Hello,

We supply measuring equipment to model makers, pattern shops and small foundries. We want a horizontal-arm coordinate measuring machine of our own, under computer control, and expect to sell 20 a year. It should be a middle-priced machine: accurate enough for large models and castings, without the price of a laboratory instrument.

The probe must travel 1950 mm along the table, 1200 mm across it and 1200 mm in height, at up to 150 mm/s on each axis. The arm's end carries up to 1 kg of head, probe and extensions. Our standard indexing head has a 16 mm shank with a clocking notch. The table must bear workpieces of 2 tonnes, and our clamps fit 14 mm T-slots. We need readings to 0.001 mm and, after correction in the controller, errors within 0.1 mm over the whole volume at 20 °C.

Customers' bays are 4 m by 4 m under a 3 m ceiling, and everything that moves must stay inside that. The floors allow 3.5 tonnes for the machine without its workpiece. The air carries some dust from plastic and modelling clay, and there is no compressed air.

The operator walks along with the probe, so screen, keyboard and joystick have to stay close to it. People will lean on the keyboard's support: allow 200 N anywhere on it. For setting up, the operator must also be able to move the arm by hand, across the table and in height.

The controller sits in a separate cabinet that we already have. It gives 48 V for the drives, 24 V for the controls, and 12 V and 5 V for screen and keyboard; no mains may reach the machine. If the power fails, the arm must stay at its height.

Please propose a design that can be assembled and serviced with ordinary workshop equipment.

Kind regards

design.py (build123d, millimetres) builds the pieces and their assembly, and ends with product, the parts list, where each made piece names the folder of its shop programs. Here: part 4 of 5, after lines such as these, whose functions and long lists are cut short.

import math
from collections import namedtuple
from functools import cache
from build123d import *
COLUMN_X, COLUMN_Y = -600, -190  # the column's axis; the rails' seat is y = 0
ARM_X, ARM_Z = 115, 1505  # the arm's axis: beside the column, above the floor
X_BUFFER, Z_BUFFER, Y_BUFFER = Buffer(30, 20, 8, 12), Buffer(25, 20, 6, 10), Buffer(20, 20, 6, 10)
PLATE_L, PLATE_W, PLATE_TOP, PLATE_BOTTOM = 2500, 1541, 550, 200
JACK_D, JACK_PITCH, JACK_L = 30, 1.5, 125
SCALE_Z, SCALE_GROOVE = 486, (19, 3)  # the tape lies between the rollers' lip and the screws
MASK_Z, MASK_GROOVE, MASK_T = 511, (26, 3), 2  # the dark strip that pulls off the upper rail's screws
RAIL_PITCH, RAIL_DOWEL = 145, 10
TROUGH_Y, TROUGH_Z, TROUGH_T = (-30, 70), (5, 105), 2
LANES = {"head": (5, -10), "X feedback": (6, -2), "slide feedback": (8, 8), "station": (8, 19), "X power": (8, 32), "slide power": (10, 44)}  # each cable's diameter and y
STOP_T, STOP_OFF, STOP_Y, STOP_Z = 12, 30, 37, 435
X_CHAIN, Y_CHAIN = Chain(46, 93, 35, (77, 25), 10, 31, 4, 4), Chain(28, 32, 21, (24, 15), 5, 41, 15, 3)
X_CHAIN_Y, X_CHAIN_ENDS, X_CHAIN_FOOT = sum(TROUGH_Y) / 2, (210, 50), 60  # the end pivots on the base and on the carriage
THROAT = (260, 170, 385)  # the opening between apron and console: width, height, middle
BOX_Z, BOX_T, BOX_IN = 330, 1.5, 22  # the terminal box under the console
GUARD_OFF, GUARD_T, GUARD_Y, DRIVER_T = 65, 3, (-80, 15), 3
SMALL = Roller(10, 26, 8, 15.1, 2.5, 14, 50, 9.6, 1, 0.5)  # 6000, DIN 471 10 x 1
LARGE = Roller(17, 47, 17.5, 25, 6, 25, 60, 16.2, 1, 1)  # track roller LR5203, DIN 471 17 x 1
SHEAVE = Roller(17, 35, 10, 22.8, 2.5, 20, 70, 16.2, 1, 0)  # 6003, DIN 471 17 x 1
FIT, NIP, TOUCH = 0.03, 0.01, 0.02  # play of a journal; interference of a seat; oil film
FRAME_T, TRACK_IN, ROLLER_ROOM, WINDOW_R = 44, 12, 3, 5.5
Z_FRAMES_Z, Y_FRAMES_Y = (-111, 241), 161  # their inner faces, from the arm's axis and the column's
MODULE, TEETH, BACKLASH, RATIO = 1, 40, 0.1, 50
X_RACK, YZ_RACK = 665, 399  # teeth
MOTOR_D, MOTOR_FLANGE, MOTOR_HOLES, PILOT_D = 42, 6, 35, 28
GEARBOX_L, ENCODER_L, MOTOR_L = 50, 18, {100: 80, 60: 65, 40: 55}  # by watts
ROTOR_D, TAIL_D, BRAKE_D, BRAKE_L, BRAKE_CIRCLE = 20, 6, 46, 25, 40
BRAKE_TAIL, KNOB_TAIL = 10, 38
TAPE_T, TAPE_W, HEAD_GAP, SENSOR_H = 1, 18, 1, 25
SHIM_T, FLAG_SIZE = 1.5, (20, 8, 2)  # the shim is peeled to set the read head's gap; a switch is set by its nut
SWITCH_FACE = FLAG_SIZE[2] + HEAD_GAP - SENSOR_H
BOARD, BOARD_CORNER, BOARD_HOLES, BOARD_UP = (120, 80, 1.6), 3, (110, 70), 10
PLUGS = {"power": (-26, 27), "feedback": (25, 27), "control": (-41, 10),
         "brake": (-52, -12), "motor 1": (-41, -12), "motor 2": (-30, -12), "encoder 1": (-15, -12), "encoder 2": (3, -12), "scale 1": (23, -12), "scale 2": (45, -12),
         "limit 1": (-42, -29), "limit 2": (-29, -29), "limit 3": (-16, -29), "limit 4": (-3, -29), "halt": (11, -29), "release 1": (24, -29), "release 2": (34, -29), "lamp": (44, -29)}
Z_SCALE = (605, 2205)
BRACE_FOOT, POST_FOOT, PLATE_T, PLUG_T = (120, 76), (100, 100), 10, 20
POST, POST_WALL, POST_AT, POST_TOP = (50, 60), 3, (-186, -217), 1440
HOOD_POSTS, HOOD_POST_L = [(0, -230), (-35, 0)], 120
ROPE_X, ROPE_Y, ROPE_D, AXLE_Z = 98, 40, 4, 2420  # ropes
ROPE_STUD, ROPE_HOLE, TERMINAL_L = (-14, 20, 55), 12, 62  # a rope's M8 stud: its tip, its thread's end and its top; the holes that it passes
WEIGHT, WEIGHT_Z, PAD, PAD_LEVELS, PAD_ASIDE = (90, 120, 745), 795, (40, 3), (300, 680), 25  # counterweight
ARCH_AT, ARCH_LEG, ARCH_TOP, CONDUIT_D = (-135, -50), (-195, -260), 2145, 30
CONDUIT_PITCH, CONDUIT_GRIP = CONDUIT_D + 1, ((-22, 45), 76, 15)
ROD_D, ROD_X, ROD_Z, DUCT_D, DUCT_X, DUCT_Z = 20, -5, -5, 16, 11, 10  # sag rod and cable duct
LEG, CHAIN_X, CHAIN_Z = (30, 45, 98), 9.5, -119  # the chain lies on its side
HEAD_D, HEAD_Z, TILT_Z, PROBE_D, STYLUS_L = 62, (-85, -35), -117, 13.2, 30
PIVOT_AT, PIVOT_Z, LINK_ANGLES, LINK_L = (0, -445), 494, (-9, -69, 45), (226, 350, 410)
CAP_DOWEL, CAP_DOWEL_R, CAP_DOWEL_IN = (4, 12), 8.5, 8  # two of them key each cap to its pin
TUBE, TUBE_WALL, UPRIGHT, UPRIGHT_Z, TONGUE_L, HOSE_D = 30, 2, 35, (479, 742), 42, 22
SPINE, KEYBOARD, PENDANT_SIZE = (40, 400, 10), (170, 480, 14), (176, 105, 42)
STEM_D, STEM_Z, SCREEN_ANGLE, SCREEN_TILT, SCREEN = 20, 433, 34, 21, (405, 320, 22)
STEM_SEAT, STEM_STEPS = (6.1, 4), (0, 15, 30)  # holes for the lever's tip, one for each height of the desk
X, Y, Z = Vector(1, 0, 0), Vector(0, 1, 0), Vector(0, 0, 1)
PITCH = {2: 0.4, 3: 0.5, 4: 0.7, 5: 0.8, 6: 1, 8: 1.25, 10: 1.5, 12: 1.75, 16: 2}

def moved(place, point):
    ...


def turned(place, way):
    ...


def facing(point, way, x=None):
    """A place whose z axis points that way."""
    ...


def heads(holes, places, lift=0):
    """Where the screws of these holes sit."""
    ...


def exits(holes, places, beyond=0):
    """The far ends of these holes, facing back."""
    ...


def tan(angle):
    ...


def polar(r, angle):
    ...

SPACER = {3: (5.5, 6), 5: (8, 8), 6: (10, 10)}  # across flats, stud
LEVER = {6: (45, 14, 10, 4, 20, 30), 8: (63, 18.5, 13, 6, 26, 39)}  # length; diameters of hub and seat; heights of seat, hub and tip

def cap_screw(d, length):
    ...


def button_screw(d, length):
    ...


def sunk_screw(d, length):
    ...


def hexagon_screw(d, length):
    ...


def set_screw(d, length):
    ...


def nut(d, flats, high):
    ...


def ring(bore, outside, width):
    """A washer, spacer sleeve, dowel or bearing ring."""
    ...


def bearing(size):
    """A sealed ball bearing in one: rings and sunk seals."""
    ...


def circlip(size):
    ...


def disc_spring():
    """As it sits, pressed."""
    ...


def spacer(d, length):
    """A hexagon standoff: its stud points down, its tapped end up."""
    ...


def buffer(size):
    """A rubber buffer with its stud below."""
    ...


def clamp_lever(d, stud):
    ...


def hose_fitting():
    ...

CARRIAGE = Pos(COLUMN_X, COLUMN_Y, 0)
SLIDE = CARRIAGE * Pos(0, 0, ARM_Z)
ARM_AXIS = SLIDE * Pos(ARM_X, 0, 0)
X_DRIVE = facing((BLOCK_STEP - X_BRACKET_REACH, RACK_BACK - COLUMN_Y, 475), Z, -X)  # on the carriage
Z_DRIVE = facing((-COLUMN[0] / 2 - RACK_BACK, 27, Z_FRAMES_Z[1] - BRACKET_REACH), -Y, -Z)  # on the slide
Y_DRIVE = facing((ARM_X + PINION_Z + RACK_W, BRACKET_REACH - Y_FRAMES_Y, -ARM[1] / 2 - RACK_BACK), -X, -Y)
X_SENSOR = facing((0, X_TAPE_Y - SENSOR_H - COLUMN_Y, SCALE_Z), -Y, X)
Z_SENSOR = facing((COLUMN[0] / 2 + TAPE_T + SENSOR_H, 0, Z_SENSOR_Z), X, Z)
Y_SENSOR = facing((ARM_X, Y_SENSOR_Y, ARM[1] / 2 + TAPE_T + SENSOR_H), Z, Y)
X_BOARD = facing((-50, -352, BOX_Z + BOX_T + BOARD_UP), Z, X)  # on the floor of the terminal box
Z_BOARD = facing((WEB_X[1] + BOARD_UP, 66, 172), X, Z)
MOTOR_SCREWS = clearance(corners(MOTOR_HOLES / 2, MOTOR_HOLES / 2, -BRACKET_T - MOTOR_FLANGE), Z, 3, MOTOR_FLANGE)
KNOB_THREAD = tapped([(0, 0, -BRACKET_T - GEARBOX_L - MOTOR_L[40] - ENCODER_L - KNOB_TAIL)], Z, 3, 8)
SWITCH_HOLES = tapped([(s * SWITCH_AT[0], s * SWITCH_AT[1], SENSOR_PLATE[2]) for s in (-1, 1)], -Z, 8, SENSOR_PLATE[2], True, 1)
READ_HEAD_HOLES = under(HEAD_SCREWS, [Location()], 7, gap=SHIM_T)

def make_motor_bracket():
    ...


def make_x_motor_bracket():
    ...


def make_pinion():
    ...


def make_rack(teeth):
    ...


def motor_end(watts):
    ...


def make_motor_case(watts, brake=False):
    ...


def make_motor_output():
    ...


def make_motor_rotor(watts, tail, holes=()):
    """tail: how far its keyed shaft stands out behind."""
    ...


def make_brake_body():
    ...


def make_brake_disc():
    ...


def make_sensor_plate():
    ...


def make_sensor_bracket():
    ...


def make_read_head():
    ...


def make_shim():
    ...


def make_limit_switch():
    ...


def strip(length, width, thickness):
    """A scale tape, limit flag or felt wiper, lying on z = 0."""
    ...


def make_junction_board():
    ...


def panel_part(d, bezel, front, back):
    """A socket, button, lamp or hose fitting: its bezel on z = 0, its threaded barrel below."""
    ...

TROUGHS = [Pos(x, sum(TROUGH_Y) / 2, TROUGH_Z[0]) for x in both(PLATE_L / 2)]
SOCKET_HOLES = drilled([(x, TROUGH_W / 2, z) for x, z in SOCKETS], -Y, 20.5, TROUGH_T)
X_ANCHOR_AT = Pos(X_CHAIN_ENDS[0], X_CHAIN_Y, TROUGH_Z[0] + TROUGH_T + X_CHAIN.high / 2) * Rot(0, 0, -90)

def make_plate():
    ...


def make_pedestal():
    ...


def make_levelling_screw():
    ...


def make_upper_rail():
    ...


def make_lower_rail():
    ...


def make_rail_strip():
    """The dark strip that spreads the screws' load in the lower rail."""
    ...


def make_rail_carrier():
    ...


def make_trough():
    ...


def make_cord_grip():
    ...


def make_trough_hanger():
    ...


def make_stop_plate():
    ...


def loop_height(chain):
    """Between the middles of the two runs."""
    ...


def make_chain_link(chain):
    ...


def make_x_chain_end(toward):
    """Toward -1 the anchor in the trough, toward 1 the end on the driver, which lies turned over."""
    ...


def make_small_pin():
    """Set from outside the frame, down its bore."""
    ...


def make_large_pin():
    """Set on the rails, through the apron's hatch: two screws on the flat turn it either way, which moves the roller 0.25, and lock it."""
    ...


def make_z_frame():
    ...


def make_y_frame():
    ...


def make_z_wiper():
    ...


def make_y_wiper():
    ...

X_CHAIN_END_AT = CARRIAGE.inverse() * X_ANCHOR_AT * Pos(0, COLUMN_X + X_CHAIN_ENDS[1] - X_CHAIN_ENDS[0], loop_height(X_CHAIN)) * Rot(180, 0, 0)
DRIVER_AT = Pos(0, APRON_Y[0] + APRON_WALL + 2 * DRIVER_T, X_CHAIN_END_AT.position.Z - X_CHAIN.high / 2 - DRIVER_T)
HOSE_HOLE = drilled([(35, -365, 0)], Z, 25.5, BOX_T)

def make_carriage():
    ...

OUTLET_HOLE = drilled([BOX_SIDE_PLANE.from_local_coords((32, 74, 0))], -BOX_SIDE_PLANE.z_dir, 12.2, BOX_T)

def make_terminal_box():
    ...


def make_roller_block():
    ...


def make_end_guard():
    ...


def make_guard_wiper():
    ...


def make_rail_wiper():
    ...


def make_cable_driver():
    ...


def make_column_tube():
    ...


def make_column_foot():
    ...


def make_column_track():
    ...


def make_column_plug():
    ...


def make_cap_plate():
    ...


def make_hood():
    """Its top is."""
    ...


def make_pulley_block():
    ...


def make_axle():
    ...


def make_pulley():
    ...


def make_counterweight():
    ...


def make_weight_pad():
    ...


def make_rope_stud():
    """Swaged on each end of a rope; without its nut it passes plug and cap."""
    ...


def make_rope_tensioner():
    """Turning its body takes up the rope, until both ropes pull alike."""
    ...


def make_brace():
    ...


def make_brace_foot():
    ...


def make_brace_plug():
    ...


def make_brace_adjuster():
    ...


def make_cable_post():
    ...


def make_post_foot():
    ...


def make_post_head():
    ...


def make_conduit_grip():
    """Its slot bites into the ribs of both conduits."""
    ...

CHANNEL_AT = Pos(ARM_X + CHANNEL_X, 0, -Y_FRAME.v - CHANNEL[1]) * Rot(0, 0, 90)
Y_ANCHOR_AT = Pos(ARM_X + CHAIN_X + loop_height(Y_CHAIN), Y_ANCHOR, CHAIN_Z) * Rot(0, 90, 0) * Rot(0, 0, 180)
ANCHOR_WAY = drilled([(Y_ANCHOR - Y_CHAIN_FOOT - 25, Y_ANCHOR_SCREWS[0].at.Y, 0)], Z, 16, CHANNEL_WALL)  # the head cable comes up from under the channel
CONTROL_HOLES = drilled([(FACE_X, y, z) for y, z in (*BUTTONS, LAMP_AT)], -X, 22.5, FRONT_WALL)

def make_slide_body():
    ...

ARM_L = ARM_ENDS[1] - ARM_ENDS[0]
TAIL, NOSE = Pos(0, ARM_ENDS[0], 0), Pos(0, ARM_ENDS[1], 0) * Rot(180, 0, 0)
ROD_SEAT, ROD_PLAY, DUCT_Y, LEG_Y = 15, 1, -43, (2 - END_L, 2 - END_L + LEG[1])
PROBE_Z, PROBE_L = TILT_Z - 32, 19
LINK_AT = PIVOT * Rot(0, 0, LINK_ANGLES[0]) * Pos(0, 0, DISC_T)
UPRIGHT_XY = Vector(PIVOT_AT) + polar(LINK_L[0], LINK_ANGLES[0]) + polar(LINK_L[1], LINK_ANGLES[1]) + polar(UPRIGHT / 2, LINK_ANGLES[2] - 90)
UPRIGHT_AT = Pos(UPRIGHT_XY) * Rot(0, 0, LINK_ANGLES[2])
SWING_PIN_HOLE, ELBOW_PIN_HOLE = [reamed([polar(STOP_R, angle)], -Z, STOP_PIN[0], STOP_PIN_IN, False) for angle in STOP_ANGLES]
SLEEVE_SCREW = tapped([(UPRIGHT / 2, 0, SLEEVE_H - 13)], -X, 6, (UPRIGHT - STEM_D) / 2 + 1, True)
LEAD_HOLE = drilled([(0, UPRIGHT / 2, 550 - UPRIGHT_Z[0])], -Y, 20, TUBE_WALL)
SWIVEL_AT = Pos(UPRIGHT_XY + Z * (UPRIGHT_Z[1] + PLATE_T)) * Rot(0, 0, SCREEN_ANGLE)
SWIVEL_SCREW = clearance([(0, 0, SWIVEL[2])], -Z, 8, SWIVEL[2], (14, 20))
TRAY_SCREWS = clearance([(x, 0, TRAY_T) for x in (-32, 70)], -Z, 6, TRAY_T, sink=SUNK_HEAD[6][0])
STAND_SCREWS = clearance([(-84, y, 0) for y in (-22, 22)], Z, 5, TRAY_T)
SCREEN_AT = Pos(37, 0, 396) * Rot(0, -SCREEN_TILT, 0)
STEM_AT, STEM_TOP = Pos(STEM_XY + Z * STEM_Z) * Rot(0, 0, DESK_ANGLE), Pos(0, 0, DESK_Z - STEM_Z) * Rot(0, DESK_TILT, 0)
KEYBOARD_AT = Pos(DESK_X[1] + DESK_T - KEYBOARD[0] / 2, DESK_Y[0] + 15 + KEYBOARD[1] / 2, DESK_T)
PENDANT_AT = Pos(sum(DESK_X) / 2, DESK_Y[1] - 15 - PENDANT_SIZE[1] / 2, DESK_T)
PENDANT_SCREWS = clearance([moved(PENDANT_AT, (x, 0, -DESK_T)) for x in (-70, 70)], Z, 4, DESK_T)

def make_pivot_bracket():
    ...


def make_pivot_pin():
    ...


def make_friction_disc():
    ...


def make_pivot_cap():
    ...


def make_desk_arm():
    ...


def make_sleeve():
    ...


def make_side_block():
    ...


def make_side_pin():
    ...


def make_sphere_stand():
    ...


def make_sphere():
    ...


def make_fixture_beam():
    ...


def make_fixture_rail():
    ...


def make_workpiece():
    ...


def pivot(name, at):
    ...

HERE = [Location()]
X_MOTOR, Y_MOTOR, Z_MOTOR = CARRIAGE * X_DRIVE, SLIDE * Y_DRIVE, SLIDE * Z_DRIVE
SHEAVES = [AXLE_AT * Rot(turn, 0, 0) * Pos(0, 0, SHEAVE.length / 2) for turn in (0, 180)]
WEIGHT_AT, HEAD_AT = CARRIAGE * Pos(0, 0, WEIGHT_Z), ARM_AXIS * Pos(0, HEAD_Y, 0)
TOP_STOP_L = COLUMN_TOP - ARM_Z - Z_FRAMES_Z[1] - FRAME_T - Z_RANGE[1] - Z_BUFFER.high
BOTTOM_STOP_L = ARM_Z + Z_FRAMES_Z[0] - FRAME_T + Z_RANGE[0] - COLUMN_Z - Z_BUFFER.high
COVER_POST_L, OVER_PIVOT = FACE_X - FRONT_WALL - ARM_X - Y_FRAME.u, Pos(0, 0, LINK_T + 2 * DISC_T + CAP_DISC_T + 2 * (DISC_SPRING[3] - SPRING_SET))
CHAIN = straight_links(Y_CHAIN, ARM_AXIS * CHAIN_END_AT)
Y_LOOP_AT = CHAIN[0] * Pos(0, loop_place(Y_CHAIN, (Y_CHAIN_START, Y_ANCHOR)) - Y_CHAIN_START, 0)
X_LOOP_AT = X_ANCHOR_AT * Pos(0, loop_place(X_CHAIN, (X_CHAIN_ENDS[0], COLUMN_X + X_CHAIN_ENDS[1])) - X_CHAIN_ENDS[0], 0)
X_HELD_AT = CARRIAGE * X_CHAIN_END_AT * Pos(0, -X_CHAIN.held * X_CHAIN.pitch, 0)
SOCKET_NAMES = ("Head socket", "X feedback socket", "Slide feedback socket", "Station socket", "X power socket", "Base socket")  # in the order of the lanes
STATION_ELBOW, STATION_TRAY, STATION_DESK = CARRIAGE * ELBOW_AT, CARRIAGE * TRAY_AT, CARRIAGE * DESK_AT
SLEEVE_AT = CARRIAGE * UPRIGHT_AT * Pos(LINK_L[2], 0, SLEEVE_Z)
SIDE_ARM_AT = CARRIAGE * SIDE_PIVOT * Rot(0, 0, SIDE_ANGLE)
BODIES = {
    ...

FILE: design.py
    "probe": {
        "Head knuckle": [HEAD_AT],
        "Probe body": [HEAD_AT * Pos(0, 0, PROBE_Z)],
        "Probe module": [HEAD_AT * Pos(0, 0, PROBE_Z - PROBE_L)],
        "Stylus stem": [HEAD_AT * Pos(0, 0, PROBE_Z - 2 * PROBE_L)],
        "Stylus ball": [HEAD_AT * Pos(0, 0, PROBE_Z - 2 * PROBE_L - STYLUS_L)],
    },
    "swing link": {"Swing link": [CARRIAGE * LINK_AT]},
    "station": {
        "Tongue": [STATION_ELBOW],
        "Elbow stop pin": exits(ELBOW_PIN_HOLE, [STATION_ELBOW]),
        **pivot("Elbow", STATION_ELBOW),
        "Elbow screw": [STATION_ELBOW * OVER_PIVOT],
        "Forearm": [STATION_ELBOW * facing((TONGUE_L, 0, 0), X, -Y)],
        "Upright": [CARRIAGE * UPRIGHT_AT * Pos(0, 0, UPRIGHT_Z[0])],
        "Hose plug": [CARRIAGE * UPRIGHT_AT * Pos(0, 0, UPRIGHT_Z[0])],
        "Lead grommet": heads(LEAD_HOLE, [CARRIAGE * UPRIGHT_AT * Pos(0, 0, UPRIGHT_Z[0])]),
        "Upright cap": [CARRIAGE * UPRIGHT_AT * Pos(0, 0, UPRIGHT_Z[1])],
        "Desk arm": [CARRIAGE * UPRIGHT_AT * facing((UPRIGHT / 2, 0, PIVOT_Z), X, Y)],
        "Sleeve": [SLEEVE_AT],
        "Stem": [CARRIAGE * STEM_AT],
        "Stem lever": [SLEEVE_AT * facing((STEM_D / 2 - STEM_SEAT[1] + 20, 0, SLEEVE_SCREW[0].at.Z), X, -Y)],
        "Desk spine": [STATION_DESK],
        "Desk": [STATION_DESK],
        "Keyboard": [STATION_DESK * KEYBOARD_AT],
        "Joystick box": [STATION_DESK * PENDANT_AT],
        "Joystick": [STATION_DESK * PENDANT_AT * Pos(0, 14, PENDANT_SIZE[2])],
        "Emergency stop": [STATION_DESK * PENDANT_AT * Pos(-56, 14, PENDANT_SIZE[2])],
        "Hold switch": [STATION_DESK * PENDANT_AT * Pos(56, 14, PENDANT_SIZE[2])],
        "Joystick box screw": heads(PENDANT_SCREWS, [STATION_DESK]),
        "Swivel block": [CARRIAGE * SWIVEL_AT],
        "Swivel screw": heads(SWIVEL_SCREW, [CARRIAGE * SWIVEL_AT]),
        "Monitor tray": [STATION_TRAY],
        "Tray screw": heads(TRAY_SCREWS, [STATION_TRAY]),
        "Monitor stand": [STATION_TRAY],
        "Stand screw": heads(STAND_SCREWS, [STATION_TRAY]),
        "Monitor frame": [STATION_TRAY * SCREEN_AT],
        "Monitor glass": [STATION_TRAY * SCREEN_AT * facing((-3, 0, 0), X, Y)],
    },
}
PLACES, MEMBERS = {}, {body: [] for body in BODIES}
for body, pieces in BODIES.items():
    for name, places in pieces.items():
        MEMBERS[body] += [f"{name}-{len(PLACES.get(name, [])) + k + 1}" for k in range(len(places))]
        PLACES[name] = PLACES.get(name, []) + places


def copies(name, piece):
    return [place * piece for place in PLACES[name]]


# Cables. Each is laid from corner to corner and rounded there

def run(body, frame, *points, r=None):
    """r: these corners' own radius."""
    return [(body, moved(frame, point), r) for point in points]


def cable(d, corners, bend=3.2, finish="black rubber"):
    """bend: the radius at the corners in diameters, or as large as fits."""
    points = [point for _, point, _ in corners]
    legs = [b - a for a, b in zip(points, points[1:])]
    wants = [0] + [(r or bend * d) * tan(a.get_angle(b) / 2) for a, b, (_, _, r) in zip(legs, legs[1:], corners[1:])] + [0]
    fits = [min(1, leg.length / (a + b)) if a + b else 1 for leg, a, b in zip(legs, wants, wants[1:])]
    through = [(corners[0][0], points[0], legs[0].normalized())]
    for k in range(1, len(legs)):
        body, before, after, reach = corners[k][0], legs[k - 1].normalized(), legs[k].normalized(), wants[k] * min(fits[k - 1], fits[k])
        start, middle = points[k] - before * reach, points[k] + (after - before).normalized() * (reach * tan(before.get_angle(after) / 4))
        through += [(body, start, before)] * ((start - through[-1][1]).length > d / 4) + [(body, middle, (before + after).normalized()), (body, points[k] + after * reach, after)]
    through += [(corners[-1][0], points[-1], legs[-1].normalized())] * ((points[-1] - through[-1][1]).length > 0.01)
    return {"d": d, "finish": finish, "through": [[body, [round(v, 2) for v in point], [round(v, 4) for v in way]] for body, point, way in through]}


def rope(y):
    over = AXLE_Z + ROPE_X / 2
    return cable(ROPE_D, run("slide", SLIDE, (ROPE_X, y, Z_FRAMES_Z[1] + FRAME_T + TERMINAL_L + ROPE_STUD[2])) + run("carriage", CARRIAGE, (ROPE_X, y, over), (0, y, over))
                 + run("counterweight", WEIGHT_AT, (0, y, WEIGHT[2] + ROPE_STUD[2])), ROPE_X / 2 / ROPE_D, "steel")


def round_loop(body, chain, start, x=0):
    """The two corners of a chain's loop, in that lane."""
    r = loop_height(chain) / 2
    return run(body, start, (x, r, 0), (x, r, 2 * r), r=r)


def chain_runs(chain, *ends):
    gaps, span = chain.width // chain.high, chain.width - chain.high
    strands = [[point for body, at in pair for point in run(body, at, (span * (k / gaps - 0.5), 0, 0))] for pair in ends for k in range(gaps + 1)]
    return [cable(chain.high, strand, finish="black plastic") for strand in strands]


def from_socket(name):
    """Along the trough in its lane, through the X chain, over the driver, and up the apron through its throat."""
    k, (d, lane) = list(LANES).index(name), LANES[name]
    socket, x, throat_x, turn = moved(TROUGHS[0], SOCKET_HOLES[k].at - Y * 14), -100 - 11 * k, -66 - 11 * k, 0.75 * lane - 11
    floor, deck, low = TROUGH_Z[0] + TROUGH_T + d / 2 + 0.5, DRIVER_AT.position.Z + DRIVER_T + d / 2 + 0.5, X_ANCHOR_AT.position.Z
    anchor, end = X_CHAIN_ENDS[0] - X_CHAIN_FOOT, X_CHAIN_ENDS[1] - X_CHAIN_FOOT
    return (run("base", HERE[0], socket, (socket.X, turn, socket.Z), (-1050, turn, socket.Z), (-850, lane, floor), (anchor - 35, lane, floor), (anchor + 5, lane, low))
            + round_loop("X loop", X_CHAIN, X_LOOP_AT, X_CHAIN_Y - lane)
            + run("carriage", CARRIAGE, (end + 10, lane - COLUMN_Y, X_CHAIN_END_AT.position.Z), (end - 25, lane - COLUMN_Y, deck), (x, lane - COLUMN_Y, deck), (x, 122, deck), (x, 122, 260),
                  (throat_x, 122, THROAT[2]), (throat_x, -60, THROAT[2] + (20, 0, 34, 66, -16, 50)[k])))


def arch(side):
    """From the post's head over to the slide's top: side 1 is the outer conduit."""
    half = side * CONDUIT_PITCH / 2
    foot, left, right, top = Vector(POST_AT) - Y * half, Vector(ARCH_LEG) - Y * half, Vector(ARCH_AT) + Y * half, Z * (ARCH_TOP + half)
    return (run("carriage", CARRIAGE, foot + Z * (POST_TOP + PLATE_T), foot + Z * (POST_TOP + 45), left + Z * (POST_TOP + 180), left + top, r=ARCH_R + half)
            + run("slide", CARRIAGE, right + top, right + Z * (ARM_Z + Z_FRAMES_Z[1] + FRAME_T), r=ARCH_R + half))


def to_slide(name, side, shift=0):
    """Up the post and through one of the arch's conduits, that far from its middle."""
    foot = Vector(POST_AT) + X * (4 + 1.5 * shift) - Y * (side * 8)
    return from_socket(name) + run("carriage", CARRIAGE, foot + Z * 450, foot + Z * (POST_TOP - 80)) + [(body, point + X * shift, r) for body, point, r in arch(side)[1:5]]


def plug(board_at, name, up=0):
    return moved(board_at, (*PLUGS[name], BOARD[2] + up))


def lead(d, name, up, end, *by):
    """From a plug of the slide board up to its own level, across by these places (y, z), and along x to its unit."""
    level = plug(Z_BOARD, name, up)
    foot = [(level.X, end.Y, end.Z)] * (abs(level.X - end.X) > 1)
    return cable(d, run("slide", SLIDE, plug(Z_BOARD, name), level, *[(level.X, y, z) for y, z in by], *foot, end))


def to_apron(d, name, high, x, low, *points):
    """From the carriage board up into the console, past the counterweight, and through the throat. The loop lets the terminal box be lowered."""
    start = plug(X_BOARD, name)
    return cable(d, run("carriage", CARRIAGE, start, (start.X, start.Y, high), (x, -300, high), (x, 0, low), *points))


def coil(a, b, r, turns):
    axis = Plane(a, z_dir=Vector(b) - Vector(a))
    return [axis.from_local_coords(polar(r, 90 * k) + Z * ((Vector(b) - Vector(a)).length * k / (4 * turns))) for k in range(4 * turns + 1)]


def switch_ends(sensor, lift=0):
    return [moved(sensor, (hole.at.X, hole.at.Y, 10 + lift)) for hole in SWITCH_HOLES]


def into_slide(side, z, shift=0):
    return [tuple(arch(side)[-1][1] + X * shift - SLIDE.position)[:2] + (z,)]


ARCH_R = 108
TO_ANCHOR = [moved(CHANNEL_AT, ANCHOR_WAY[0].at + Vector(along, 0, z)) for along, z in ((360, -4), (90, -4), (50, -13), (0, -13), (0, CHAIN_Z - CHANNEL_AT.position.Z))]
LEAD_OUT, LEAD_IN_UPRIGHT = [moved(UPRIGHT_AT, (0, y, LEAD_HOLE[0].at.Z + UPRIGHT_Z[0])) for y in (45, -2)]
HOSE_END = UPRIGHT_XY + Z * (UPRIGHT_Z[0] + 25)
Y_MOTOR_PLUG, Y_ENCODER_PLUG = [Y_DRIVE.position + Vector(x, 0, MOTOR_D / 2) for x in (85, 3 - motor_end(40) - ENCODER_L)]
Z_MOTOR_PLUG, Z_ENCODER_PLUG, BRAKE_PLUG = [moved(Z_DRIVE, (0, r, motor_end(60) + z)) for r, z in ((MOTOR_D / 2, 26), (MOTOR_D / 2, 12), (BRAKE_D / 2, -14))]
HOSE_START, OUTLET_AT = HOSE_HOLE[0].at + Z * BOX_Z, Pos(0, 0, BOX_Z) * facing(OUTLET_HOLE[0].at, -OUTLET_HOLE[0].way)
HOSE = (run("carriage", CARRIAGE, HOSE_START - Z * 4, HOSE_START - Z * 80, (220, -575, 52), r=8 * HOSE_D)
        + run("station", CARRIAGE, (372, -775, 52), UPRIGHT_XY + Z * 350, HOSE_END, r=8 * HOSE_D))
TO_BOX = from_socket("station") + run("carriage", CARRIAGE, (30, -260, 470), (45, -297, 366))
X_MOTOR_PLUG, X_ENCODER_PLUG = [moved(X_DRIVE, (MOTOR_D / 2, 0, motor_end(100) + z)) for z in (32, 12)]


def station_lead(shift, *points):
    """From the hose's end out through the upright's hole."""
    return run("station", CARRIAGE, HOSE_END, *[p + turned(UPRIGHT_AT, X) * shift for p in (LEAD_IN_UPRIGHT, LEAD_OUT)], r=14) + run("station", CARRIAGE, *points)


CABLES = [
    rope(-ROPE_Y), rope(ROPE_Y),
    *chain_runs(X_CHAIN, (("base", X_ANCHOR_AT), ("X loop", X_LOOP_AT)), (("X loop", X_LOOP_AT * Pos(0, 0, loop_height(X_CHAIN))), ("carriage", X_HELD_AT))),
    *chain_runs(Y_CHAIN, (("arm", CHAIN[-1] * Pos(0, Y_CHAIN.pitch, 0)), ("Y loop", Y_LOOP_AT)), (("Y loop", Y_LOOP_AT * Pos(0, 0, loop_height(Y_CHAIN))), ("slide", SLIDE * Y_ANCHOR_AT * Rot(0, 0, 180)))),
    # X's two trunks, and the carriage board's leads to the X motor, its encoder, the read head and the switches
    *[cable(LANES[f"X {name}"][0], from_socket(f"X {name}") + run("carriage", CARRIAGE, plug(X_BOARD, name, up), plug(X_BOARD, name))) for name, up in (("power", 100), ("feedback", 90))],
    *[to_apron(d, name, high, x, end.Z, (x, end.Y, end.Z), end) for d, name, high, x, end in ((6, "motor 2", 505, 70, X_MOTOR_PLUG), (4, "encoder 2", 456, 60, X_ENCODER_PLUG))],
    to_apron(4, "scale 2", 468, 82, 430, (82, 112, 430), (0, 112, SCALE_Z), moved(X_SENSOR, (0, 0, 6))),
    *[to_apron(3, name, high, x, low, (x, y, low), (end.X, y, low), (end.X, y, end.Z), end) for name, high, x, low, y, end in zip(("limit 3", "limit 4"), (492, 482), (92, 100), (405, 415), (106, 98), switch_ends(X_SENSOR))],
    # The arch's two conduits: the slide's power trunk lies in the outer one, its feedback trunk and the head cable in the inner
    cable(CONDUIT_D, arch(1)), cable(CONDUIT_D, arch(-1)),
    cable(10, to_slide("slide power", 1) + run("slide", SLIDE, *into_slide(1, 200), (-112, -70, 150), (-112, -160, 150), (150, -160, 150), plug(Z_BOARD, "power", 58), plug(Z_BOARD, "power"))),
    cable(8, to_slide("slide feedback", -1, 4) + run("slide", SLIDE, *into_slide(-1, 125, 4), (-120, -170, 125), (130, -170, 125), (165, -60, 197), plug(Z_BOARD, "feedback", 73), plug(Z_BOARD, "feedback"))),
    # The cores of switches and buttons part from each power trunk at its plug
    *[cable(5, run(body, frame, plug(at, "power"), plug(at, "power", 19), plug(at, "control", 19), plug(at, "control"))) for body, frame, at in (("carriage", CARRIAGE, X_BOARD), ("slide", SLIDE, Z_BOARD))],
    # The slide board's leads to motors, encoders, brake, read heads, switches, buttons and lamp
    lead(6, "motor 1", 120, Y_MOTOR_PLUG, (Y_MOTOR_PLUG.Y, 30)),
    cable(4, run("slide", SLIDE, plug(Z_BOARD, "encoder 1"), plug(Z_BOARD, "encoder 1", 135), Y_ENCODER_PLUG + Vector(-16, 0, 60), Y_ENCODER_PLUG + Z * 16, Y_ENCODER_PLUG)),
    lead(6, "motor 2", 36, Z_MOTOR_PLUG),
    lead(4, "encoder 2", 52, Z_ENCODER_PLUG),
    lead(4, "brake", 44, BRAKE_PLUG, (150, 122)),
    lead(4, "scale 1", 31, moved(Z_SENSOR, (0, 0, 6))),
    lead(3, "limit 3", 14, switch_ends(Z_SENSOR)[0], (62, 140), (36, 132)),
    lead(3, "limit 4", 26, switch_ends(Z_SENSOR)[1]),
    lead(4, "scale 2", 82, moved(Y_SENSOR, (0, 0, 8))),
    *[lead(3, name, up, end) for name, up, end in zip(("limit 1", "limit 2"), (70, 76), switch_ends(Y_SENSOR, 1.5))],
    lead(3, "halt", 90, CONTROL_HOLES[0].at - X * 29.5, (90, 120)),
    *[lead(3, name, up, hole.at - X * 29.5) for name, up, hole in zip(("release 1", "release 2", "lamp"), (95, 100, 105), CONTROL_HOLES[1:])],
    # Head cable: through the inner conduit, under the channel to the anchor, through the Y chain and the arm
    cable(5, to_slide("head", -1, -4) + run("slide", SLIDE, *into_slide(-1, CHAIN_Z, -4), (-125, -150, CHAIN_Z), (20, -150, CHAIN_Z), (70, -150, TO_ANCHOR[0].Z), *TO_ANCHOR) + round_loop("Y loop", Y_CHAIN, Y_LOOP_AT)[::-1]
          + run("arm", ARM_AXIS * TAIL, (CHAIN_X, DUCT_Y, CHAIN_Z), (DUCT_X, DUCT_Y, DUCT_Z))
          + run("arm", ARM_AXIS * NOSE, (DUCT_X, DUCT_Y, -DUCT_Z), (DUCT_X, DUCT_Y, -72)) + run("arm", HEAD_AT, (-65, -60, 72), (-65, 0, HEAD_Z[1] - 24), (-HEAD_D / 2 - 8, 0, HEAD_Z[1] - 24))),
    # The monitor's 12 V pair: in the station cable as far as the outlet on the terminal box, then the grey lead
    cable(4, TO_BOX + run("carriage", CARRIAGE, (100, -350, 366), moved(OUTLET_AT, (0, 0, -45)), moved(OUTLET_AT, (0, 0, -10))), 6.4),
    cable(4, run("carriage", CARRIAGE, moved(OUTLET_AT, (0, 0, 25)), moved(OUTLET_AT, (0, 0, 50)), (228, -425, 500))
          + run("station", CARRIAGE, (262, -520, 610), (412, -700, 850)) + run("station", STATION_TRAY * SCREEN_AT, (-42, 60, -190), (-42, 60, -132)), 8, "grey rubber"),
    # Station cable in its hose; the video lead and the joystick box's coiled lead part from it in the upright; the keyboard's lead
    cable(8, TO_BOX + run("carriage", CARRIAGE, HOSE_START + Z * 38) + HOSE[1:]), cable(HOSE_D, HOSE),
    cable(4, station_lead(-3, (300, -800, 560), (300, -870, 690), (240, -900, 790), (180, -800, 890), (240, -760, 950)) + run("station", STATION_TRAY * SCREEN_AT, (-42, -20, -190), (-42, -20, -132)), 8),
    cable(3, station_lead(3, (365, -755, 560), *coil((386, -735, 580), (369, -520, 703), 15, 9), (350, -440, 830)) + run("station", STATION_DESK * PENDANT_AT, (-140, 0, 25), (-PENDANT_SIZE[0] / 2, 0, 25)), 4),
    cable(3, run("station", STATION_DESK, *[(x, y, 9) for x, y in ((KEYBOARD_AT.position.X - KEYBOARD[0] / 2, 150), (-110, 150), (-110, 215), (PENDANT_AT.position.X - PENDANT_SIZE[0] / 2, 215))]), 6),
]


# Order of assembly

def named(name, *numbers):
    return [f"{name}-{k}" for k in numbers or range(1, len(PLACES[name]) + 1)]


def place_of(copy):
    name, number = copy.rsplit("-", 1)
    return PLACES[name][int(number) - 1]


def put(way, travel, *names):
    """These copies, or groups, together from that way."""
    return [{"put": [copy for name in names for copy in (named(name) if name in PLACES else [name])], "from": list(way), "travel": travel}]


def fit(name, travel=40, *numbers, way=Z):
    """Each copy along its own axis: screws, pins, nuts."""
    steps = {}
    for copy in named(name, *numbers):
        steps.setdefault(tuple(round(v, 4) + 0.0 for v in turned(place_of(copy), way)), []).append(copy)
    return [step for direction, batch in steps.items() for step in put(direction, travel, *batch)]


def aside(group, *steps):
    return [{"group": group, "steps": [step for some in steps for step in some]}]


def first(*names):
    return [{"put": put(Z, 0, *names)[0]["put"]}]

def chain_group(name, links, way, travel):
    """The links are clipped together on the bench."""
    return aside(name, first(links[0]), *[put(turned(place_of(link), Y), 30, link) for link in links[1:]]) + put(way, travel, f"@{name}")


def trough_group(k):
    return aside(f"trough {k}", first(f"Trough-{k}"), fit("Hanger stud", 20, *range(4 * k - 3, 4 * k + 1), way=-Z)) + put(-Y, 100, f"@trough {k}")


def block_group(k):
    pins = range(6 * k - 5, 6 * k + 1)
    steps = fit("X roller pin", 70, *pins), fit("X roller", 25, *pins), fit("X roller clip", 8, *pins), fit("X pin screw", 85, *range(12 * k - 11, 12 * k + 1))
    return aside(f"block {k}", first(f"Roller block-{k}"), *steps) + put(Y, 80, f"@block {k}")


def frame_group(name, k, start, *more):
    """The rollers are held in their places, their pins pushed in from outside, clipped and locked."""
    numbers = range(start, start + 8)
    frame = PLACES[name][k - 1]
    steps = first(f"{name}-{k}") + put(turned(frame, Z), 60, *named("Roller", *numbers)) + fit("Roller pin", 60, *numbers, way=-Z) + fit("Roller clip", 8, *numbers) + fit("Pin screw", 60, *numbers)
    return aside(f"{name} {k}", steps, *more) + put(turned(frame, Z), 40, f"@{name} {k}")


def drive_steps(axis, at):
    unit = (f"{axis} motor", f"{axis} gearbox output", f"{axis} rotor")
    past_brake = [{"put": [copy], "path": [list(turned(at, Z * -14)), list(turned(at, Y * math.copysign(60, hole.at.Y)))]} for copy, hole in zip(named("Z motor screw"), MOTOR_SCREWS)]
    return fit(f"{axis} motor bracket", 30, way=-X) + fit(f"{axis} bracket screw", 75 if axis == "X" else 30) + put(turned(at, -Z), 32, *unit) + (past_brake if axis == "Z" else fit(f"{axis} motor screw", 20))


def pinion_steps(axis):
    return fit(f"{axis} pinion", 20) + fit(f"{axis} pinion screw", 15)


def sensor_group(axis, plate):
    return aside(f"{axis} sensors", first(plate), fit(f"{axis} shim", 20, way=-Z), fit(f"{axis} read head", 20, way=-Z), fit(f"{axis} read head screw", 15), fit(f"{axis} limit switch", 40), fit(f"{axis} switch nut", 15))


def board_steps(name):
    return fit(f"{name} board spacer", 15) + fit(f"{name} board", 20) + fit(f"{name} board screw", 15)


def grip_steps(name):
    return fit(f"{name} stud", 30, way=-Z) + fit(f"{name} grip", 30) + fit(f"{name} grip nut", 15)


def pivot_steps(name):
    return fit(f"{name} pin", 70, way=-Z) + fit(f"{name} stop pin", 20) + fit(f"{name} cap dowel", 15) + fit(f"{name} friction disc", 45, 1)


def cap_steps(name):
    return fit(f"{name} friction disc", 15, 2) + fit(f"{name} cap", 10) + put(Z, 10, f"{name} disc spring-1") + put(Z, 10, f"{name} disc spring-2")


CHAIN_COPIES = ["Chain end-1"] + [f"{('Yellow', 'Black')[k % 2]} link-{k // 2 + 1}" for k in range(Y_CHAIN.held)]
X_CHAIN_COPIES = named("X chain link", *range(1, X_CHAIN.held + 1)) + ["X chain end-1"]
ORDER = [step for steps in (
    # Plate and rails
    first("Pedestal"), fit("Levelling nut"), fit("Levelling screw", 120), put(Z, 200, "Plate"),
    aside("upper rail", first("Upper rail"), put(Y, 30, "X rack"), fit("X rack screw", 15)), put(-Y, 80, "@upper rail"), fit("Upper rail screw", 50), fit("Upper rail dowel", 50),
    aside("troughs", first("Rail carrier"), put(-Z, 30, "Trough hanger"), fit("Hanger screw", 20), trough_group(1), trough_group(2), fit("Hanger nut", 15),
          *[fit(name, 20) for name in SOCKET_NAMES], fit("Socket nut", 20, way=-Z), grip_steps("Trough"), put(Z, 40, "X chain anchor"), fit("X anchor screw", 10), chain_group("X loop", MEMBERS["X loop"], Z, 20)),
    put(-Y, 120, "@troughs"), put(-Y, 40, "Lower rail"), fit("Lower rail dowel", 110), put(-Y, 20, "Rail strip"), fit("Lower rail screw", 110), put(-Y, 20, "X scale"), put(-Y, 20, "Screw mask"),
    # The carriage is built on the bench and run on from the left end
    aside("carriage", first("Carriage"), fit("Block dowel", 25),
          block_group(1), block_group(2),
          fit("Block screw", 90), drive_steps("X", X_MOTOR), pinion_steps("X"),
          sensor_group("X", "X sensor plate"), put(Y, 60, "@X sensors"), fit("X sensor screw", 15), put(Y, 80, "Cable driver"), fit("Driver screw", 20), grip_steps("Driver"),
          chain_group("X chain", X_CHAIN_COPIES, Z, 20), fit("X chain end screw", 12), fit("Rail wiper", 20),
          aside("terminal box", first("Terminal box"), fit("Hose fitting", 20), fit("Hose nut", 20, way=-Z), fit("Monitor outlet", 20), fit("Outlet nut", 15, way=-Z), board_steps("Carriage"), fit("Board nut", 15)),
          put(-Z, 150, "@terminal box"), fit("Box screw", 15)),
    # Its rollers and its pinion's mesh are set on the rails, and the guards then close the hatches
    put(-X, 1100, "@carriage"), fit("X limit flag", 10), fit("Guard spacer", 15), fit("Guard wiper", 20), fit("End guard", 20), fit("Guard screw", 20),
    put(-X, 30, *named("Stop spacer", 1, 2)), put(X, 30, *named("Stop spacer", 3, 4)),
    *[aside(f"stop {k}", first(f"Stop plate-{k}"), fit("X buffer", 15, k)) + put(way, 60, f"@stop {k}") for k, way in ((1, -X), (2, X))], fit("Stop screw", 60),
    # Column. Its tracks, like the arm's, are ground after they are bonded, before rack and tape go on.
    aside("column", first("Column foot"), put(Z, 30, "Column tube"), fit("Column track", 30, way=-X - Y), put(-X, 20, "Z rack"), fit("Z rack screw", 15), fit("Z scale", 20),
    # The counterweight goes in on the bench and is bolted fast. Its ropes' free studs later go up through plug and cap, over the pulleys and down to the tensioners
    aside("counterweight", first("Counterweight"), fit("Weight pad", 10), fit("Pad screw", 15), fit("Weight terminal", 20), fit("Rope nut", 60, 1, 2)), put(Z, 1550, "@counterweight"),
    # The cross slide is pushed over the column on the bench too, and its brake holds it there while all is raised together
    aside("cross slide", first("Slide body"), sensor_group("Z", "Z sensor plate"), put(X, 60, "@Z sensors"), fit("Z sensor screw", 15), board_steps("Slide"),
          frame_group("Z frame", 1, 1, drive_steps("Z", Z_MOTOR), put(Y, 40, "Brake", "Brake disc"), fit("Brake screw", 35)),
          frame_group("Z frame", 2, 9), frame_group("Y frame", 1, 17), frame_group("Y frame", 2, 25), fit("Frame dowel", 60), fit("Frame screw", 70),
          sensor_group("Y", "Y sensor bracket"), put(X, 90, "@Y sensors"), fit("Y sensor screw", 12), fit("Z wiper", 20), fit("Y wiper", 20), fit("Slide terminal", 20),
          fit("Slide grip", 20), fit("Slide grip screw", 30), put(-Z, 40, "Cleat"), fit("Cleat top screw", 20), fit("Cover spacer", 15), fit("Cover mount", 15)),
    put(Z, 1050, "@cross slide"), fit("Z limit flag", 10), pinion_steps("Z"),
    put(Z, 50, "Column plug"), fit("Plug screw", 25)),
    put(Z, 40, "@column"), fit("Column dowel", 40), fit("Column bolt", 50), fit("Bottom stop", 15), fit("Z buffer", 15, 1),
    # Arm
    aside("arm", first("Arm tube"), fit("Arm track", 30, way=-X - Y), put(-Z, 20, "Y rack"), fit("Y rack screw", 15), fit("Y scale", 20),
          put(Y, 40, "Nose block"), fit("Arm end screw", 15, 3, 4), put(-Y, ARM_L, "Sag rod"), put(-Z, 20, "Stop dog-2"), fit("Dog screw", 30, 3, 4)),
    put(Y, 1520, "@arm"), fit("Y limit flag", 10), fit("Sag screw", 55), put(X, 100, "Y pinion"), drive_steps("Y", Y_MOTOR), fit("Y pinion screw", 15),
    fit("Inner stop", 80), fit("Inner stop rubber", 80), fit("Inner stop washer", 40), fit("Inner stop screw", 90),
    put(-Z, 20, "Stop dog-1"), fit("Dog screw", 30, 1, 2), put(-Y, 40, "Tail block"), fit("Arm end screw", 15, 1, 2), fit("Earth screw", 15),
    aside("tail leg", first("Tail leg"), put(Y, 20, "Chain end"), fit("Chain end screw", 12)), put(-Y, 60, "@tail leg"), fit("Leg screw", 80),
    *[put(X, 40, link) for link in CHAIN_COPIES[1:]],
    aside("channel", first("Chain channel"), put(-Y, 25, "Channel collar"), put(Z, 40, "Chain anchor"), fit("Chain anchor screw", 12), chain_group("Y loop", MEMBERS["Y loop"], Z, 40)), put(-Z, 70, "@channel"), fit("Cleat side screw", 15),
    put(Y, 20, "Head mount"), fit("Mount screw", 25), put(-Z, 70, "Head body", "Head swivel", "Head knuckle"), fit("Shank lever", 40),
    put(-Z, 15, "Probe body", "Probe module"), put(-Z, 15, "Stylus stem", "Stylus ball"),
    # Covers, brace, cap and cable post
    put(-X, 320, "Back cover"), fit("Cover washer", 10), fit("Back cover screw", 15),
    aside("front cover", first("Front cover"), put(X, 10, "Button panel"), fit("Halt button"), fit("Release button"), fit("Ready lamp"), fit("Button nut", way=-Z), fit("Knob felt", 10)),
    fit("Outer stop", 60), fit("Y buffer", 15), put(X, 260, "@front cover"), fit("Front cover screw", 20),
    aside("knob", first("Knob"), put(-X, 30, "Clutch hub", "Clutch sleeve")), put(X, 40, "@knob"), fit("Knob screw", 30), put(X, 10, "Knob cap"),
    aside("brace", first("Brace foot"), put(Z, 20, "Brace"), put(Z, 20, "Brace plug"), put(Z, 40, "Brace adjuster")), put(Z, 30, "@brace"), fit("Brace screw", 35),
    put(Z, 70, "Cap plate"), fit("Cap screw", 55), fit("Adjuster washer", 30), fit("Adjuster nut", 30), fit("Top stop", 15), fit("Z buffer", 15, 2),
    aside("pulleys", first("Pulley block"), fit("Axle", 100), fit("Axle screw"),
          *[aside(f"pulley {k}", first(f"Pulley-{k}"), put(turned(at, Z), 20, f"Pulley inner ring-{k}", f"Pulley outer ring-{k}")) + put(turned(at, Z), 25, f"@pulley {k}") for k, at in enumerate(SHEAVES, 1)], fit("Pulley clip", 10)),
    put(Z, 30, "@pulleys"), fit("Pulley block screw", 110), fit("Rope stud", 20), fit("Rope nut", 60, 3, 4), fit("Hood spacer", 15), put(Z, 130, "Hood"), fit("Hood washer", 10), fit("Hood screw", 18),
    aside("cable post", first("Post foot"), put(Z, 20, "Cable post"), put(Z, 20, "Post head")), put(Z, 30, "@cable post"), fit("Post screw", 35), fit("Post grip", 20), fit("Post grip screw", 30),
    # Operator station
    aside("pivot bracket", first("Pivot bracket"), pivot_steps("Swing")), put(-Y, 30, "@pivot bracket"), fit("Pivot screw"),
    fit("Swing link", 40), cap_steps("Swing"), fit("Swing lever", 30),
    aside("bracket", first("Upright"), fit("Upright cap", 20), fit("Desk arm", 20), fit("Sleeve", 20, way=X), fit("Forearm", 20, way=-Z), fit("Tongue", 20, way=-X),
          pivot_steps("Elbow"), fit("Hose plug", 20, way=-Z), fit("Lead grommet", 10)),
    put(-Z, 40, "@bracket"), cap_steps("Elbow"), fit("Elbow screw", 30),
    aside("desk", first("Stem"), fit("Desk spine", 20), fit("Desk", 20), put(turned(STATION_DESK, Z), 20, "Joystick box", "Joystick", "Emergency stop", "Hold switch"), fit("Joystick box screw", 15)),
    put(Z, 100, "@desk"), fit("Stem lever", 25), fit("Keyboard", 30),
    fit("Swivel block", 20), fit("Swivel screw", 70), fit("Monitor tray", 20), fit("Tray screw", 30), put(Z, 30, "Monitor stand", "Monitor frame", "Monitor glass"), fit("Stand screw", 25),
    aside("side pivot", first("Side block"), fit("Side pin", 30)), put(-Y, 30, "@side pivot"), fit("Side block screw", 80),
    aside("side arm", first("Side arm"), put(turned(SIDE_ARM_AT, -X), 20, "Side sleeve-1"), put(turned(SIDE_ARM_AT, X), 20, "Side sleeve-2")), put(Z, 70, "@side arm"), fit("Side lever", 25),
    put(Z, 30, "Sphere stand", "Reference sphere"), fit("Fixture beam"), fit("Beam screw", 25), fit("Fixture rail"), fit("Workpiece"),
) for step in steps]

# Materials, finishes and bought units

IRON, MILD, STRUCTURAL, SHEET, CARBON, TOUGH = "cast iron", "mild steel S235", "structural steel S355", "steel DC01", "steel C45", "alloy steel 42CrMo4"
ALU, SOFT_ALU, SECTION_ALU, CAST_ALU, ACETAL = "aluminium 6061-T6", "aluminium 5052-H32", "aluminium 6063-T6", "aluminium A356", "acetal (POM)"
WHITE, SHELL, YELLOW, FELT = "#e6e4dc paint", "#e6e4dc plastic", "#d2c41c paint", "#26262a felt"
BLACKED, ANODISED, GROUND, TRACK, TAPE = "blackened steel", "#16161a anodised", "ground steel", "#8e9096 ground steel", "#3e382a steel"


def male(d, z0, z1, pitch=None):
    return {"male": True, "d": d, "pitch": pitch or PITCH[d], "from": [0, 0, z1], "to": [0, 0, z0]}


def female(d, z0, z1, pitch=None):
    return male(d, z0, z1, pitch) | {"male": False}


def threads(holes):
    return [{"male": False, "d": hole.d, "pitch": hole.pitch, "from": list(hole.at), "to": list(hole.at + hole.way * hole.depth)} for hole in holes]


def made(folder, material, finish, *threaded):
    return {"folder": folder, "material": material, "finish": finish} | ({"threads": threaded} if threaded else {})


def bought(name, material, finish, grams, *threaded):
    return {"bought": name, "material": material, "finish": finish, "grams": grams} | ({"threads": threaded} if threaded else {})


def standoff(d, length, finish="zinc steel"):
    flats, stud = SPACER[d]
    return bought(f"male-female hexagon standoff M{d} x {length:g} + {stud}", "steel", finish, round(0.0068 * flats ** 2 * length, 1), male(d, -stud, 0), female(d, length - 2 * d, length))


def stop_buffer(size, grams):
    return bought(f"rubber stop buffer {size.d} x {size.high}, one stud M{size.thread} x {size.stud}", "rubber", "black rubber", grams, male(size.thread, -size.stud, 0))


def lever(d, stud, grams):
    return bought(f"adjustable clamping lever M{d} x {stud}, lever {LEVER[d][0]} mm", "zinc", "black paint", grams, male(d, -stud, 0))


def socket(poles):
    return bought(f"screened circular panel socket, thread M20, {poles}, 60 V, with its plug face outward", "brass", "nickel", 70, male(20, -14, 0, 1.5))


def linked(copies):
    return [[a, b, "linked"] for a, b in zip(copies, copies[1:])]


def joined(how, name, *others):
    """Copy to copy if there are as many of each, else each with each."""
    ours = named(name)
    return [[a, b, how] for other in others for a, b in (zip(ours, named(other)) if len(ours) == len(named(other)) else [(a, b) for a in ours for b in named(other)])]


def joint(name, kind, parent, body, place, axis, **more):
    return {"name": name, "type": kind, "on": parent, "moves": body, "at": list(place.position), "axis": list(turned(place, axis))} | more


MOTORS = (("X", "carriage", X_MOTOR), ("Z", "slide", Z_MOTOR), ("Y", "slide", Y_MOTOR))
GEARMOTOR = {watts: f"DC servo gearmotor 42 mm, 48 V {watts} W at 5300 rpm, planetary gearbox {RATIO}:1 for 15 N m and 600 N radial, keyed shaft 12, RS-422 encoder" for watts in MOTOR_L}
BRAKE = "spring-applied brake 0.5 N m, 24 V 7 W, bore 6 with keyway, 46 x 25"
HEAD = "motorised indexing probe head, two servo axes in 7.5 degree steps, 24 V, shank 16 with a notch"
PROBE = "strain-gauge touch probe 13.2 mm, M8, with its module for carbon styli up to 100 mm"
STYLUS = "stylus M2, carbon stem 4 x 30 mm, ruby ball 6 mm"
CABLE_CHAIN, X_CABLE_CHAIN = [f"cable carrier {c.width} x {c.high}, pitch {c.pitch}, bend radius {loop_height(c) / 2:.0f}, {c.links} links with both end brackets" for c in (Y_CHAIN, X_CHAIN)]
SAFETY_CLUTCH = "safety handwheel clutch 22 x 22, bore 6 with keyway, push to engage, spring return"
PENDANT = "joystick box with emergency stop, 2 NC, and three-position hold switch, 2 NO, 24 V"
MONITOR = "LCD monitor 19 inch on its stand, 12 V 30 W"
SHORT_RACK = bought("steel rack module 1, 18 x 9 with foot, 1254 long", "steel C45", BLACKED, 1060)
FLAG = bought("self-adhesive limit flag 20 x 8 x 2", "steel", BLACKED, 2.5)
READER = bought("optical read head for scale tape, 0.001 mm, 5 V, RS-422", "aluminium", "black paint", 25, *threads(READ_HEAD_HOLES))
SHIM = bought("laminated peel-off shim 36 x 16 x 1.5", "stainless steel", "stainless steel", 6)
SWITCH = bought("inductive limit switch M8 x 1, NC, 24 V", "stainless steel", "stainless steel", 12, male(8, SWITCH_FACE, 10, 1))
STUD = bought("swaged threaded stud M8 for 4 mm wire rope", "steel", "zinc steel", 24, male(8, *ROPE_STUD[:2]))
SPRING = bought("disc spring DIN 2093 A, 16 x 8.2 x 0.9, 1010 N", "spring steel", BLACKED, 1.05)

if __name__ == "__main__":
    assembly = Compound(children=[
        *copies("Plate", make_plate()),  # Plate
        *copies("Pedestal", make_pedestal()),  # Pedestal
        *copies("Levelling screw", make_levelling_screw()),  # Levelling screw
        *copies("Levelling nut", nut(JACK_D, 46, 24)),  # Levelling nut
        *copies("Upper rail", make_upper_rail()),  # Upper rail
        *copies("Upper rail screw", cap_screw(8, 35)),  # Upper rail screw
        *copies("Upper rail dowel", ring(0, RAIL_DOWEL, 45)),  # Upper rail dowel
        *copies("Screw mask", strip(PLATE_L, MASK_GROOVE[0] - 1, MASK_T)),  # Screw mask
        *copies("Rail carrier", make_rail_carrier()),  # Rail carrier
        *copies("Lower rail", make_lower_rail()),  # Lower rail
        *copies("Lower rail dowel", ring(0, RAIL_DOWEL, 100)),  # Lower rail dowel
        *copies("Rail strip", make_rail_strip()),  # Rail strip
        *copies("Lower rail screw", cap_screw(8, 100)),  # Lower rail screw
        *copies("X rack", make_rack(X_RACK)),  # X rack
        *copies("X rack screw", cap_screw(3, 8)),  # X rack screw
        *copies("X scale", strip(PLATE_L, TAPE_W, TAPE_T)),  # X scale
        *copies("X limit flag", strip(*FLAG_SIZE)),  # X limit flag
        *copies("Trough", make_trough()),  # Trough
        *copies("Hanger stud", ring(0, 5, 15)),  # Hanger stud
        *copies("Hanger nut", nut(5, 8, 6.2)),  # Hanger nut
        *copies("Trough stud", ring(0, 4, 25)),  # Trough stud
        *copies("Trough grip", make_cord_grip()),  # Trough grip
        *copies("Trough grip nut", nut(4, 7, 5)),  # Trough grip nut
        *copies("X chain anchor", make_x_chain_end(-1)),  # X chain anchor
        *copies("X anchor screw", button_screw(4, 6)),  # X anchor screw
        *copies("Trough hanger", make_trough_hanger()),  # Trough hanger
        *copies("Hanger screw", cap_screw(6, 16)),  # Hanger screw
        *copies("Base socket", panel_part(20, 27, 22, 14)),  # Base socket
        *copies("Slide feedback socket", panel_part(20, 27, 22, 14)),  # Slide feedback socket
        *copies("X power socket", panel_part(20, 27, 22, 14)),  # X power socket
        *copies("X feedback socket", panel_part(20, 27, 22, 14)),  # X feedback socket
        *copies("Head socket", panel_part(20, 27, 22, 14)),  # Head socket
        *copies("Station socket", panel_part(20, 27, 22, 14)),  # Station socket
        *copies("Socket nut", nut(20, 24, 4)),  # Socket nut
        *copies("Stop plate", make_stop_plate()),  # Stop plate
        *copies("Stop spacer", ring(10.5, 20, STOP_OFF)),  # Stop spacer
        *copies("Stop screw", cap_screw(10, 60)),  # Stop screw
        *copies("X buffer", buffer(X_BUFFER)),  # X buffer
        *copies("Sphere stand", make_sphere_stand()),  # Sphere stand
        *copies("Reference sphere", make_sphere()),  # Reference sphere
        *copies("Fixture beam", make_fixture_beam()),  # Fixture beam
        *copies("Beam screw", cap_screw(10, 16)),  # Beam screw
        *copies("Fixture rail", make_fixture_rail()),  # Fixture rail
        *copies("Workpiece", make_workpiece()),  # Workpiece
        *copies("Carriage", make_carriage()),  # Carriage
        *copies("Roller block", make_roller_block()),  # Roller block
        *copies("Block screw", cap_screw(10, 80)),  # Block screw
        *copies("Block dowel", ring(0, 8, 20)),  # Block dowel
        *copies("X roller pin", make_large_pin()),  # X roller pin
        *copies("X roller", bearing(LARGE)),  # X roller
        *copies("X roller clip", circlip(LARGE)),  # X roller clip
        *copies("X pin screw", set_screw(8, 12)),  # X pin screw
        *copies("Guard spacer", spacer(6, GUARD_OFF)),  # Guard spacer
        *copies("End guard", make_end_guard()),  # End guard
        *copies("Guard wiper", make_guard_wiper()),  # Guard wiper
        *copies("Guard screw", button_screw(6, 12)),  # Guard screw
        *copies("Rail wiper", make_rail_wiper()),  # Rail wiper
        *copies("X motor bracket", make_x_motor_bracket()),  # X motor bracket
        *copies("X bracket screw", cap_screw(8, 70)),  # X bracket screw
        *copies("X motor", make_motor_case(100)),  # X motor
        *copies("X motor screw", cap_screw(3, 12)),  # X motor screw
        *copies("X gearbox output", make_motor_output()),  # X gearbox output
        *copies("X rotor", make_motor_rotor(100, -2)),  # X rotor
        *copies("X pinion", make_pinion()),  # X pinion
        *copies("X pinion screw", set_screw(4, 5)),  # X pinion screw
        *copies("X sensor plate", make_sensor_plate()),  # X sensor plate
        *copies("X sensor screw", cap_screw(4, 10)),  # X sensor screw
        *copies("X read head", make_read_head()),  # X read head
        *copies("X shim", make_shim()),  # X shim
        *copies("X read head screw", cap_screw(3, 10)),  # X read head screw
        *copies("X limit switch", make_limit_switch()),  # X limit switch
        *copies("X switch nut", nut(8, 13, 4)),  # X switch nut
        *copies("Carriage board", make_junction_board()),  # Carriage board
        *copies("Carriage board spacer", spacer(3, BOARD_UP)),  # Carriage board spacer
        *copies("Carriage board screw", cap_screw(3, 6)),  # Carriage board screw
        *copies("Cable driver", make_cable_driver()),  # Cable driver
        *copies("Driver screw", cap_screw(6, 12)),  # Driver screw
        *copies("Driver stud", ring(0, 4, 25)),  # Driver stud
        *copies("Driver grip", make_cord_grip()),  # Driver grip
        *copies("Driver grip nut", nut(4, 7, 5)),  # Driver grip nut
        *copies("X chain end", make_x_chain_end(1)),  # X chain end
        *copies("X chain end screw", button_screw(4, 8)),  # X chain end screw
        *copies("X chain link", make_chain_link(X_CHAIN)),  # X chain link
        *copies("Terminal box", make_terminal_box()),  # Terminal box
        *copies("Box screw", button_screw(5, 8)),  # Box screw
        *copies("Board nut", nut(3, 5.5, 4)),  # Board nut
        *copies("Monitor outlet", panel_part(12, 15, 25, 10)),  # Monitor outlet
        *copies("Outlet nut", nut(12, 14, 3)),  # Outlet nut
        *copies("Hose fitting", hose_fitting()),  # Hose fitting
        *copies("Hose nut", nut(25, 32, 5)),  # Hose nut
        *copies("Column foot", make_column_foot()),  # Column foot
        *copies("Column bolt", cap_screw(12, 40)),  # Column bolt
        *copies("Column dowel", ring(0, 8, 28)),  # Column dowel
        *copies("Column tube", make_column_tube()),  # Column tube
        *copies("Column track", make_column_track()),  # Column track
        *copies("Z rack", make_rack(YZ_RACK)),  # Z rack
        *copies("Z rack screw", cap_screw(3, 8)),  # Z rack screw
        *copies("Z scale", strip(Z_SCALE[1] - Z_SCALE[0], TAPE_W, TAPE_T)),  # Z scale
        *copies("Z limit flag", strip(*FLAG_SIZE)),  # Z limit flag
        *copies("Bottom stop", spacer(6, BOTTOM_STOP_L)),  # Bottom stop
        *copies("Top stop", spacer(6, TOP_STOP_L)),  # Top stop
        *copies("Z buffer", buffer(Z_BUFFER)),  # Z buffer
        *copies("Column plug", make_column_plug()),  # Column plug
        *copies("Plug screw", button_screw(6, 16)),  # Plug screw
        *copies("Cap plate", make_cap_plate()),  # Cap plate
        *copies("Cap screw", cap_screw(8, 45)),  # Cap screw
        *copies("Pulley block", make_pulley_block()),  # Pulley block
        *copies("Pulley block screw", cap_screw(8, 100)),  # Pulley block screw
        *copies("Axle", make_axle()),  # Axle
        *copies("Axle screw", set_screw(6, 12)),  # Axle screw
        *copies("Pulley inner ring", ring(SHEAVE.bore, SHEAVE.ring, SHEAVE.width)),  # Pulley inner ring
        *copies("Pulley clip", circlip(SHEAVE)),  # Pulley clip
        *copies("Hood spacer", spacer(5, HOOD_POST_L)),  # Hood spacer
        *copies("Hood", make_hood()),  # Hood
        *copies("Hood washer", ring(5.2, 12, 1.5)),  # Hood washer
        *copies("Hood screw", button_screw(5, 12)),  # Hood screw
        *copies("Brace foot", make_brace_foot()),  # Brace foot
        *copies("Brace screw", cap_screw(8, 25)),  # Brace screw
        *copies("Brace", make_brace()),  # Brace
        *copies("Brace plug", make_brace_plug()),  # Brace plug
        *copies("Brace adjuster", make_brace_adjuster()),  # Brace adjuster
        *copies("Adjuster washer", ring(13, 24, 2.5)),  # Adjuster washer
        *copies("Adjuster nut", nut(12, 18, 10.8)),  # Adjuster nut
        *copies("Post foot", make_post_foot()),  # Post foot
        *copies("Post screw", cap_screw(8, 25)),  # Post screw
        *copies("Cable post", make_cable_post()),  # Cable post
        *copies("Post head", make_post_head()),  # Post head
        *copies("Post grip", make_conduit_grip()),  # Post grip
        *copies("Post grip screw", button_screw(5, 25)),  # Post grip screw
        *copies("Pivot bracket", make_pivot_bracket()),  # Pivot bracket
        *copies("Pivot screw", cap_screw(10, 30)),  # Pivot screw
        *copies("Swing stop pin", ring(0, 10, 20)),  # Swing stop pin
        *copies("Swing pin", make_pivot_pin()),  # Swing pin
        *copies("Swing friction disc", make_friction_disc()),  # Swing friction disc
        *copies("Swing cap", make_pivot_cap()),  # Swing cap
        *copies("Swing cap dowel", ring(0, *CAP_DOWEL)),  # Swing cap dowel
        *copies("Swing disc spring", disc_spring()),  # Swing disc spring
        *copies("Swing lever", clamp_lever(8, 20)),  # Swing lever
        *copies("Side block", make_side_block()),  # Side block
        *copies("Side block screw", cap_screw(8, 70)),  # Side block screw
        *copies("Side pin", make_side_pin()),  # Side pin
        *copies("Side sleeve", make_sleeve()),  # Side sleeve
        *copies("Side arm", make_desk_arm()),  # Side arm
        *copies("Side lever", clamp_lever(6, 16)),  # Side lever
        *copies("Pulley", make_pulley()),  # Pulley
        *copies("Pulley outer ring", ring(SHEAVE.ring + 2 * TOUCH, SHEAVE.outside, SHEAVE.width)),  # Pulley outer ring
        *copies("Counterweight", make_counterweight()),  # Counterweight
        *copies("Weight pad", make_weight_pad()),  # Weight pad
        *copies("Pad screw", sunk_screw(4, 10)),  # Pad screw
        *copies("Weight terminal", make_rope_stud()),  # Weight terminal
        *copies("Rope nut", nut(8, 13, 6.8)),  # Rope nut
        *copies("Slide body", make_slide_body()),  # Slide body
        *copies("Z frame", make_z_frame()),  # Z frame
        *copies("Y frame", make_y_frame()),  # Y frame
        *copies("Frame screw", cap_screw(8, 60)),  # Frame screw
        *copies("Frame dowel", ring(0, 6, 30)),  # Frame dowel
        *copies("Roller pin", make_small_pin()),  # Roller pin
        *copies("Roller", bearing(SMALL)),  # Roller
        *copies("Roller clip", circlip(SMALL)),  # Roller clip
        *copies("Pin screw", set_screw(5, 10)),  # Pin screw
        *copies("Z wiper", make_z_wiper()),  # Z wiper
        *copies("Y wiper", make_y_wiper()),  # Y wiper
        *copies("Slide terminal", make_rope_tensioner()),  # Slide terminal
        *copies("Rope stud", make_rope_stud()),  # Rope stud
        *copies("Slide grip", make_conduit_grip()),  # Slide grip
        *copies("Slide grip screw", button_screw(5, 25)),  # Slide grip screw
        *copies("Z motor bracket", make_motor_bracket()),  # Z motor bracket
        *copies("Z bracket screw", hexagon_screw(6, 20)),  # Z bracket screw
        *copies("Z motor", make_motor_case(60, True)),  # Z motor
        *copies("Z motor screw", cap_screw(3, 12)),  # Z motor screw
        *copies("Z gearbox output", make_motor_output()),  # Z gearbox output
        *copies("Z rotor", make_motor_rotor(60, BRAKE_TAIL)),  # Z rotor
        *copies("Z pinion", make_pinion()),  # Z pinion
        *copies("Z pinion screw", set_screw(4, 5)),  # Z pinion screw
        *copies("Brake", make_brake_body()),  # Brake
        *copies("Brake screw", cap_screw(3, 30)),  # Brake screw
        *copies("Brake disc", make_brake_disc()),  # Brake disc
        *copies("Y motor bracket", make_motor_bracket()),  # Y motor bracket
        *copies("Y bracket screw", hexagon_screw(6, 20)),  # Y bracket screw
        *copies("Y motor", make_motor_case(40)),  # Y motor
        *copies("Y motor screw", cap_screw(3, 12)),  # Y motor screw
        *copies("Y gearbox output", make_motor_output()),  # Y gearbox output
        *copies("Y rotor", make_motor_rotor(40, KNOB_TAIL, KNOB_THREAD)),  # Y rotor
        *copies("Y pinion", make_pinion()),  # Y pinion
        *copies("Y pinion screw", set_screw(4, 5)),  # Y pinion screw
        *copies("Z sensor plate", make_sensor_plate()),  # Z sensor plate
        *copies("Z sensor screw", cap_screw(4, 10)),  # Z sensor screw
        *copies("Z read head", make_read_head()),  # Z read head
        *copies("Z shim", make_shim()),  # Z shim
        *copies("Z read head screw", cap_screw(3, 10)),  # Z read head screw
        *copies("Z limit switch", make_limit_switch()),  # Z limit switch
        *copies("Z switch nut", nut(8, 13, 4)),  # Z switch nut
        *copies("Y sensor bracket", make_sensor_bracket()),  # Y sensor bracket
        *copies("Y sensor screw", button_screw(4, 10)),  # Y sensor screw
        *copies("Y read head", make_read_head()),  # Y read head
        *copies("Y shim", make_shim()),  # Y shim
        *copies("Y read head screw", cap_screw(3, 10)),  # Y read head screw
        *copies("Y limit switch", make_limit_switch()),  # Y limit switch
        *copies("Y switch nut", nut(8, 13, 4)),  # Y switch nut
        *copies("Slide board", make_junction_board()),  # Slide board
        *copies("Slide board spacer", spacer(3, BOARD_UP)),  # Slide board spacer
        *copies("Slide board screw", cap_screw(3, 6)),  # Slide board screw
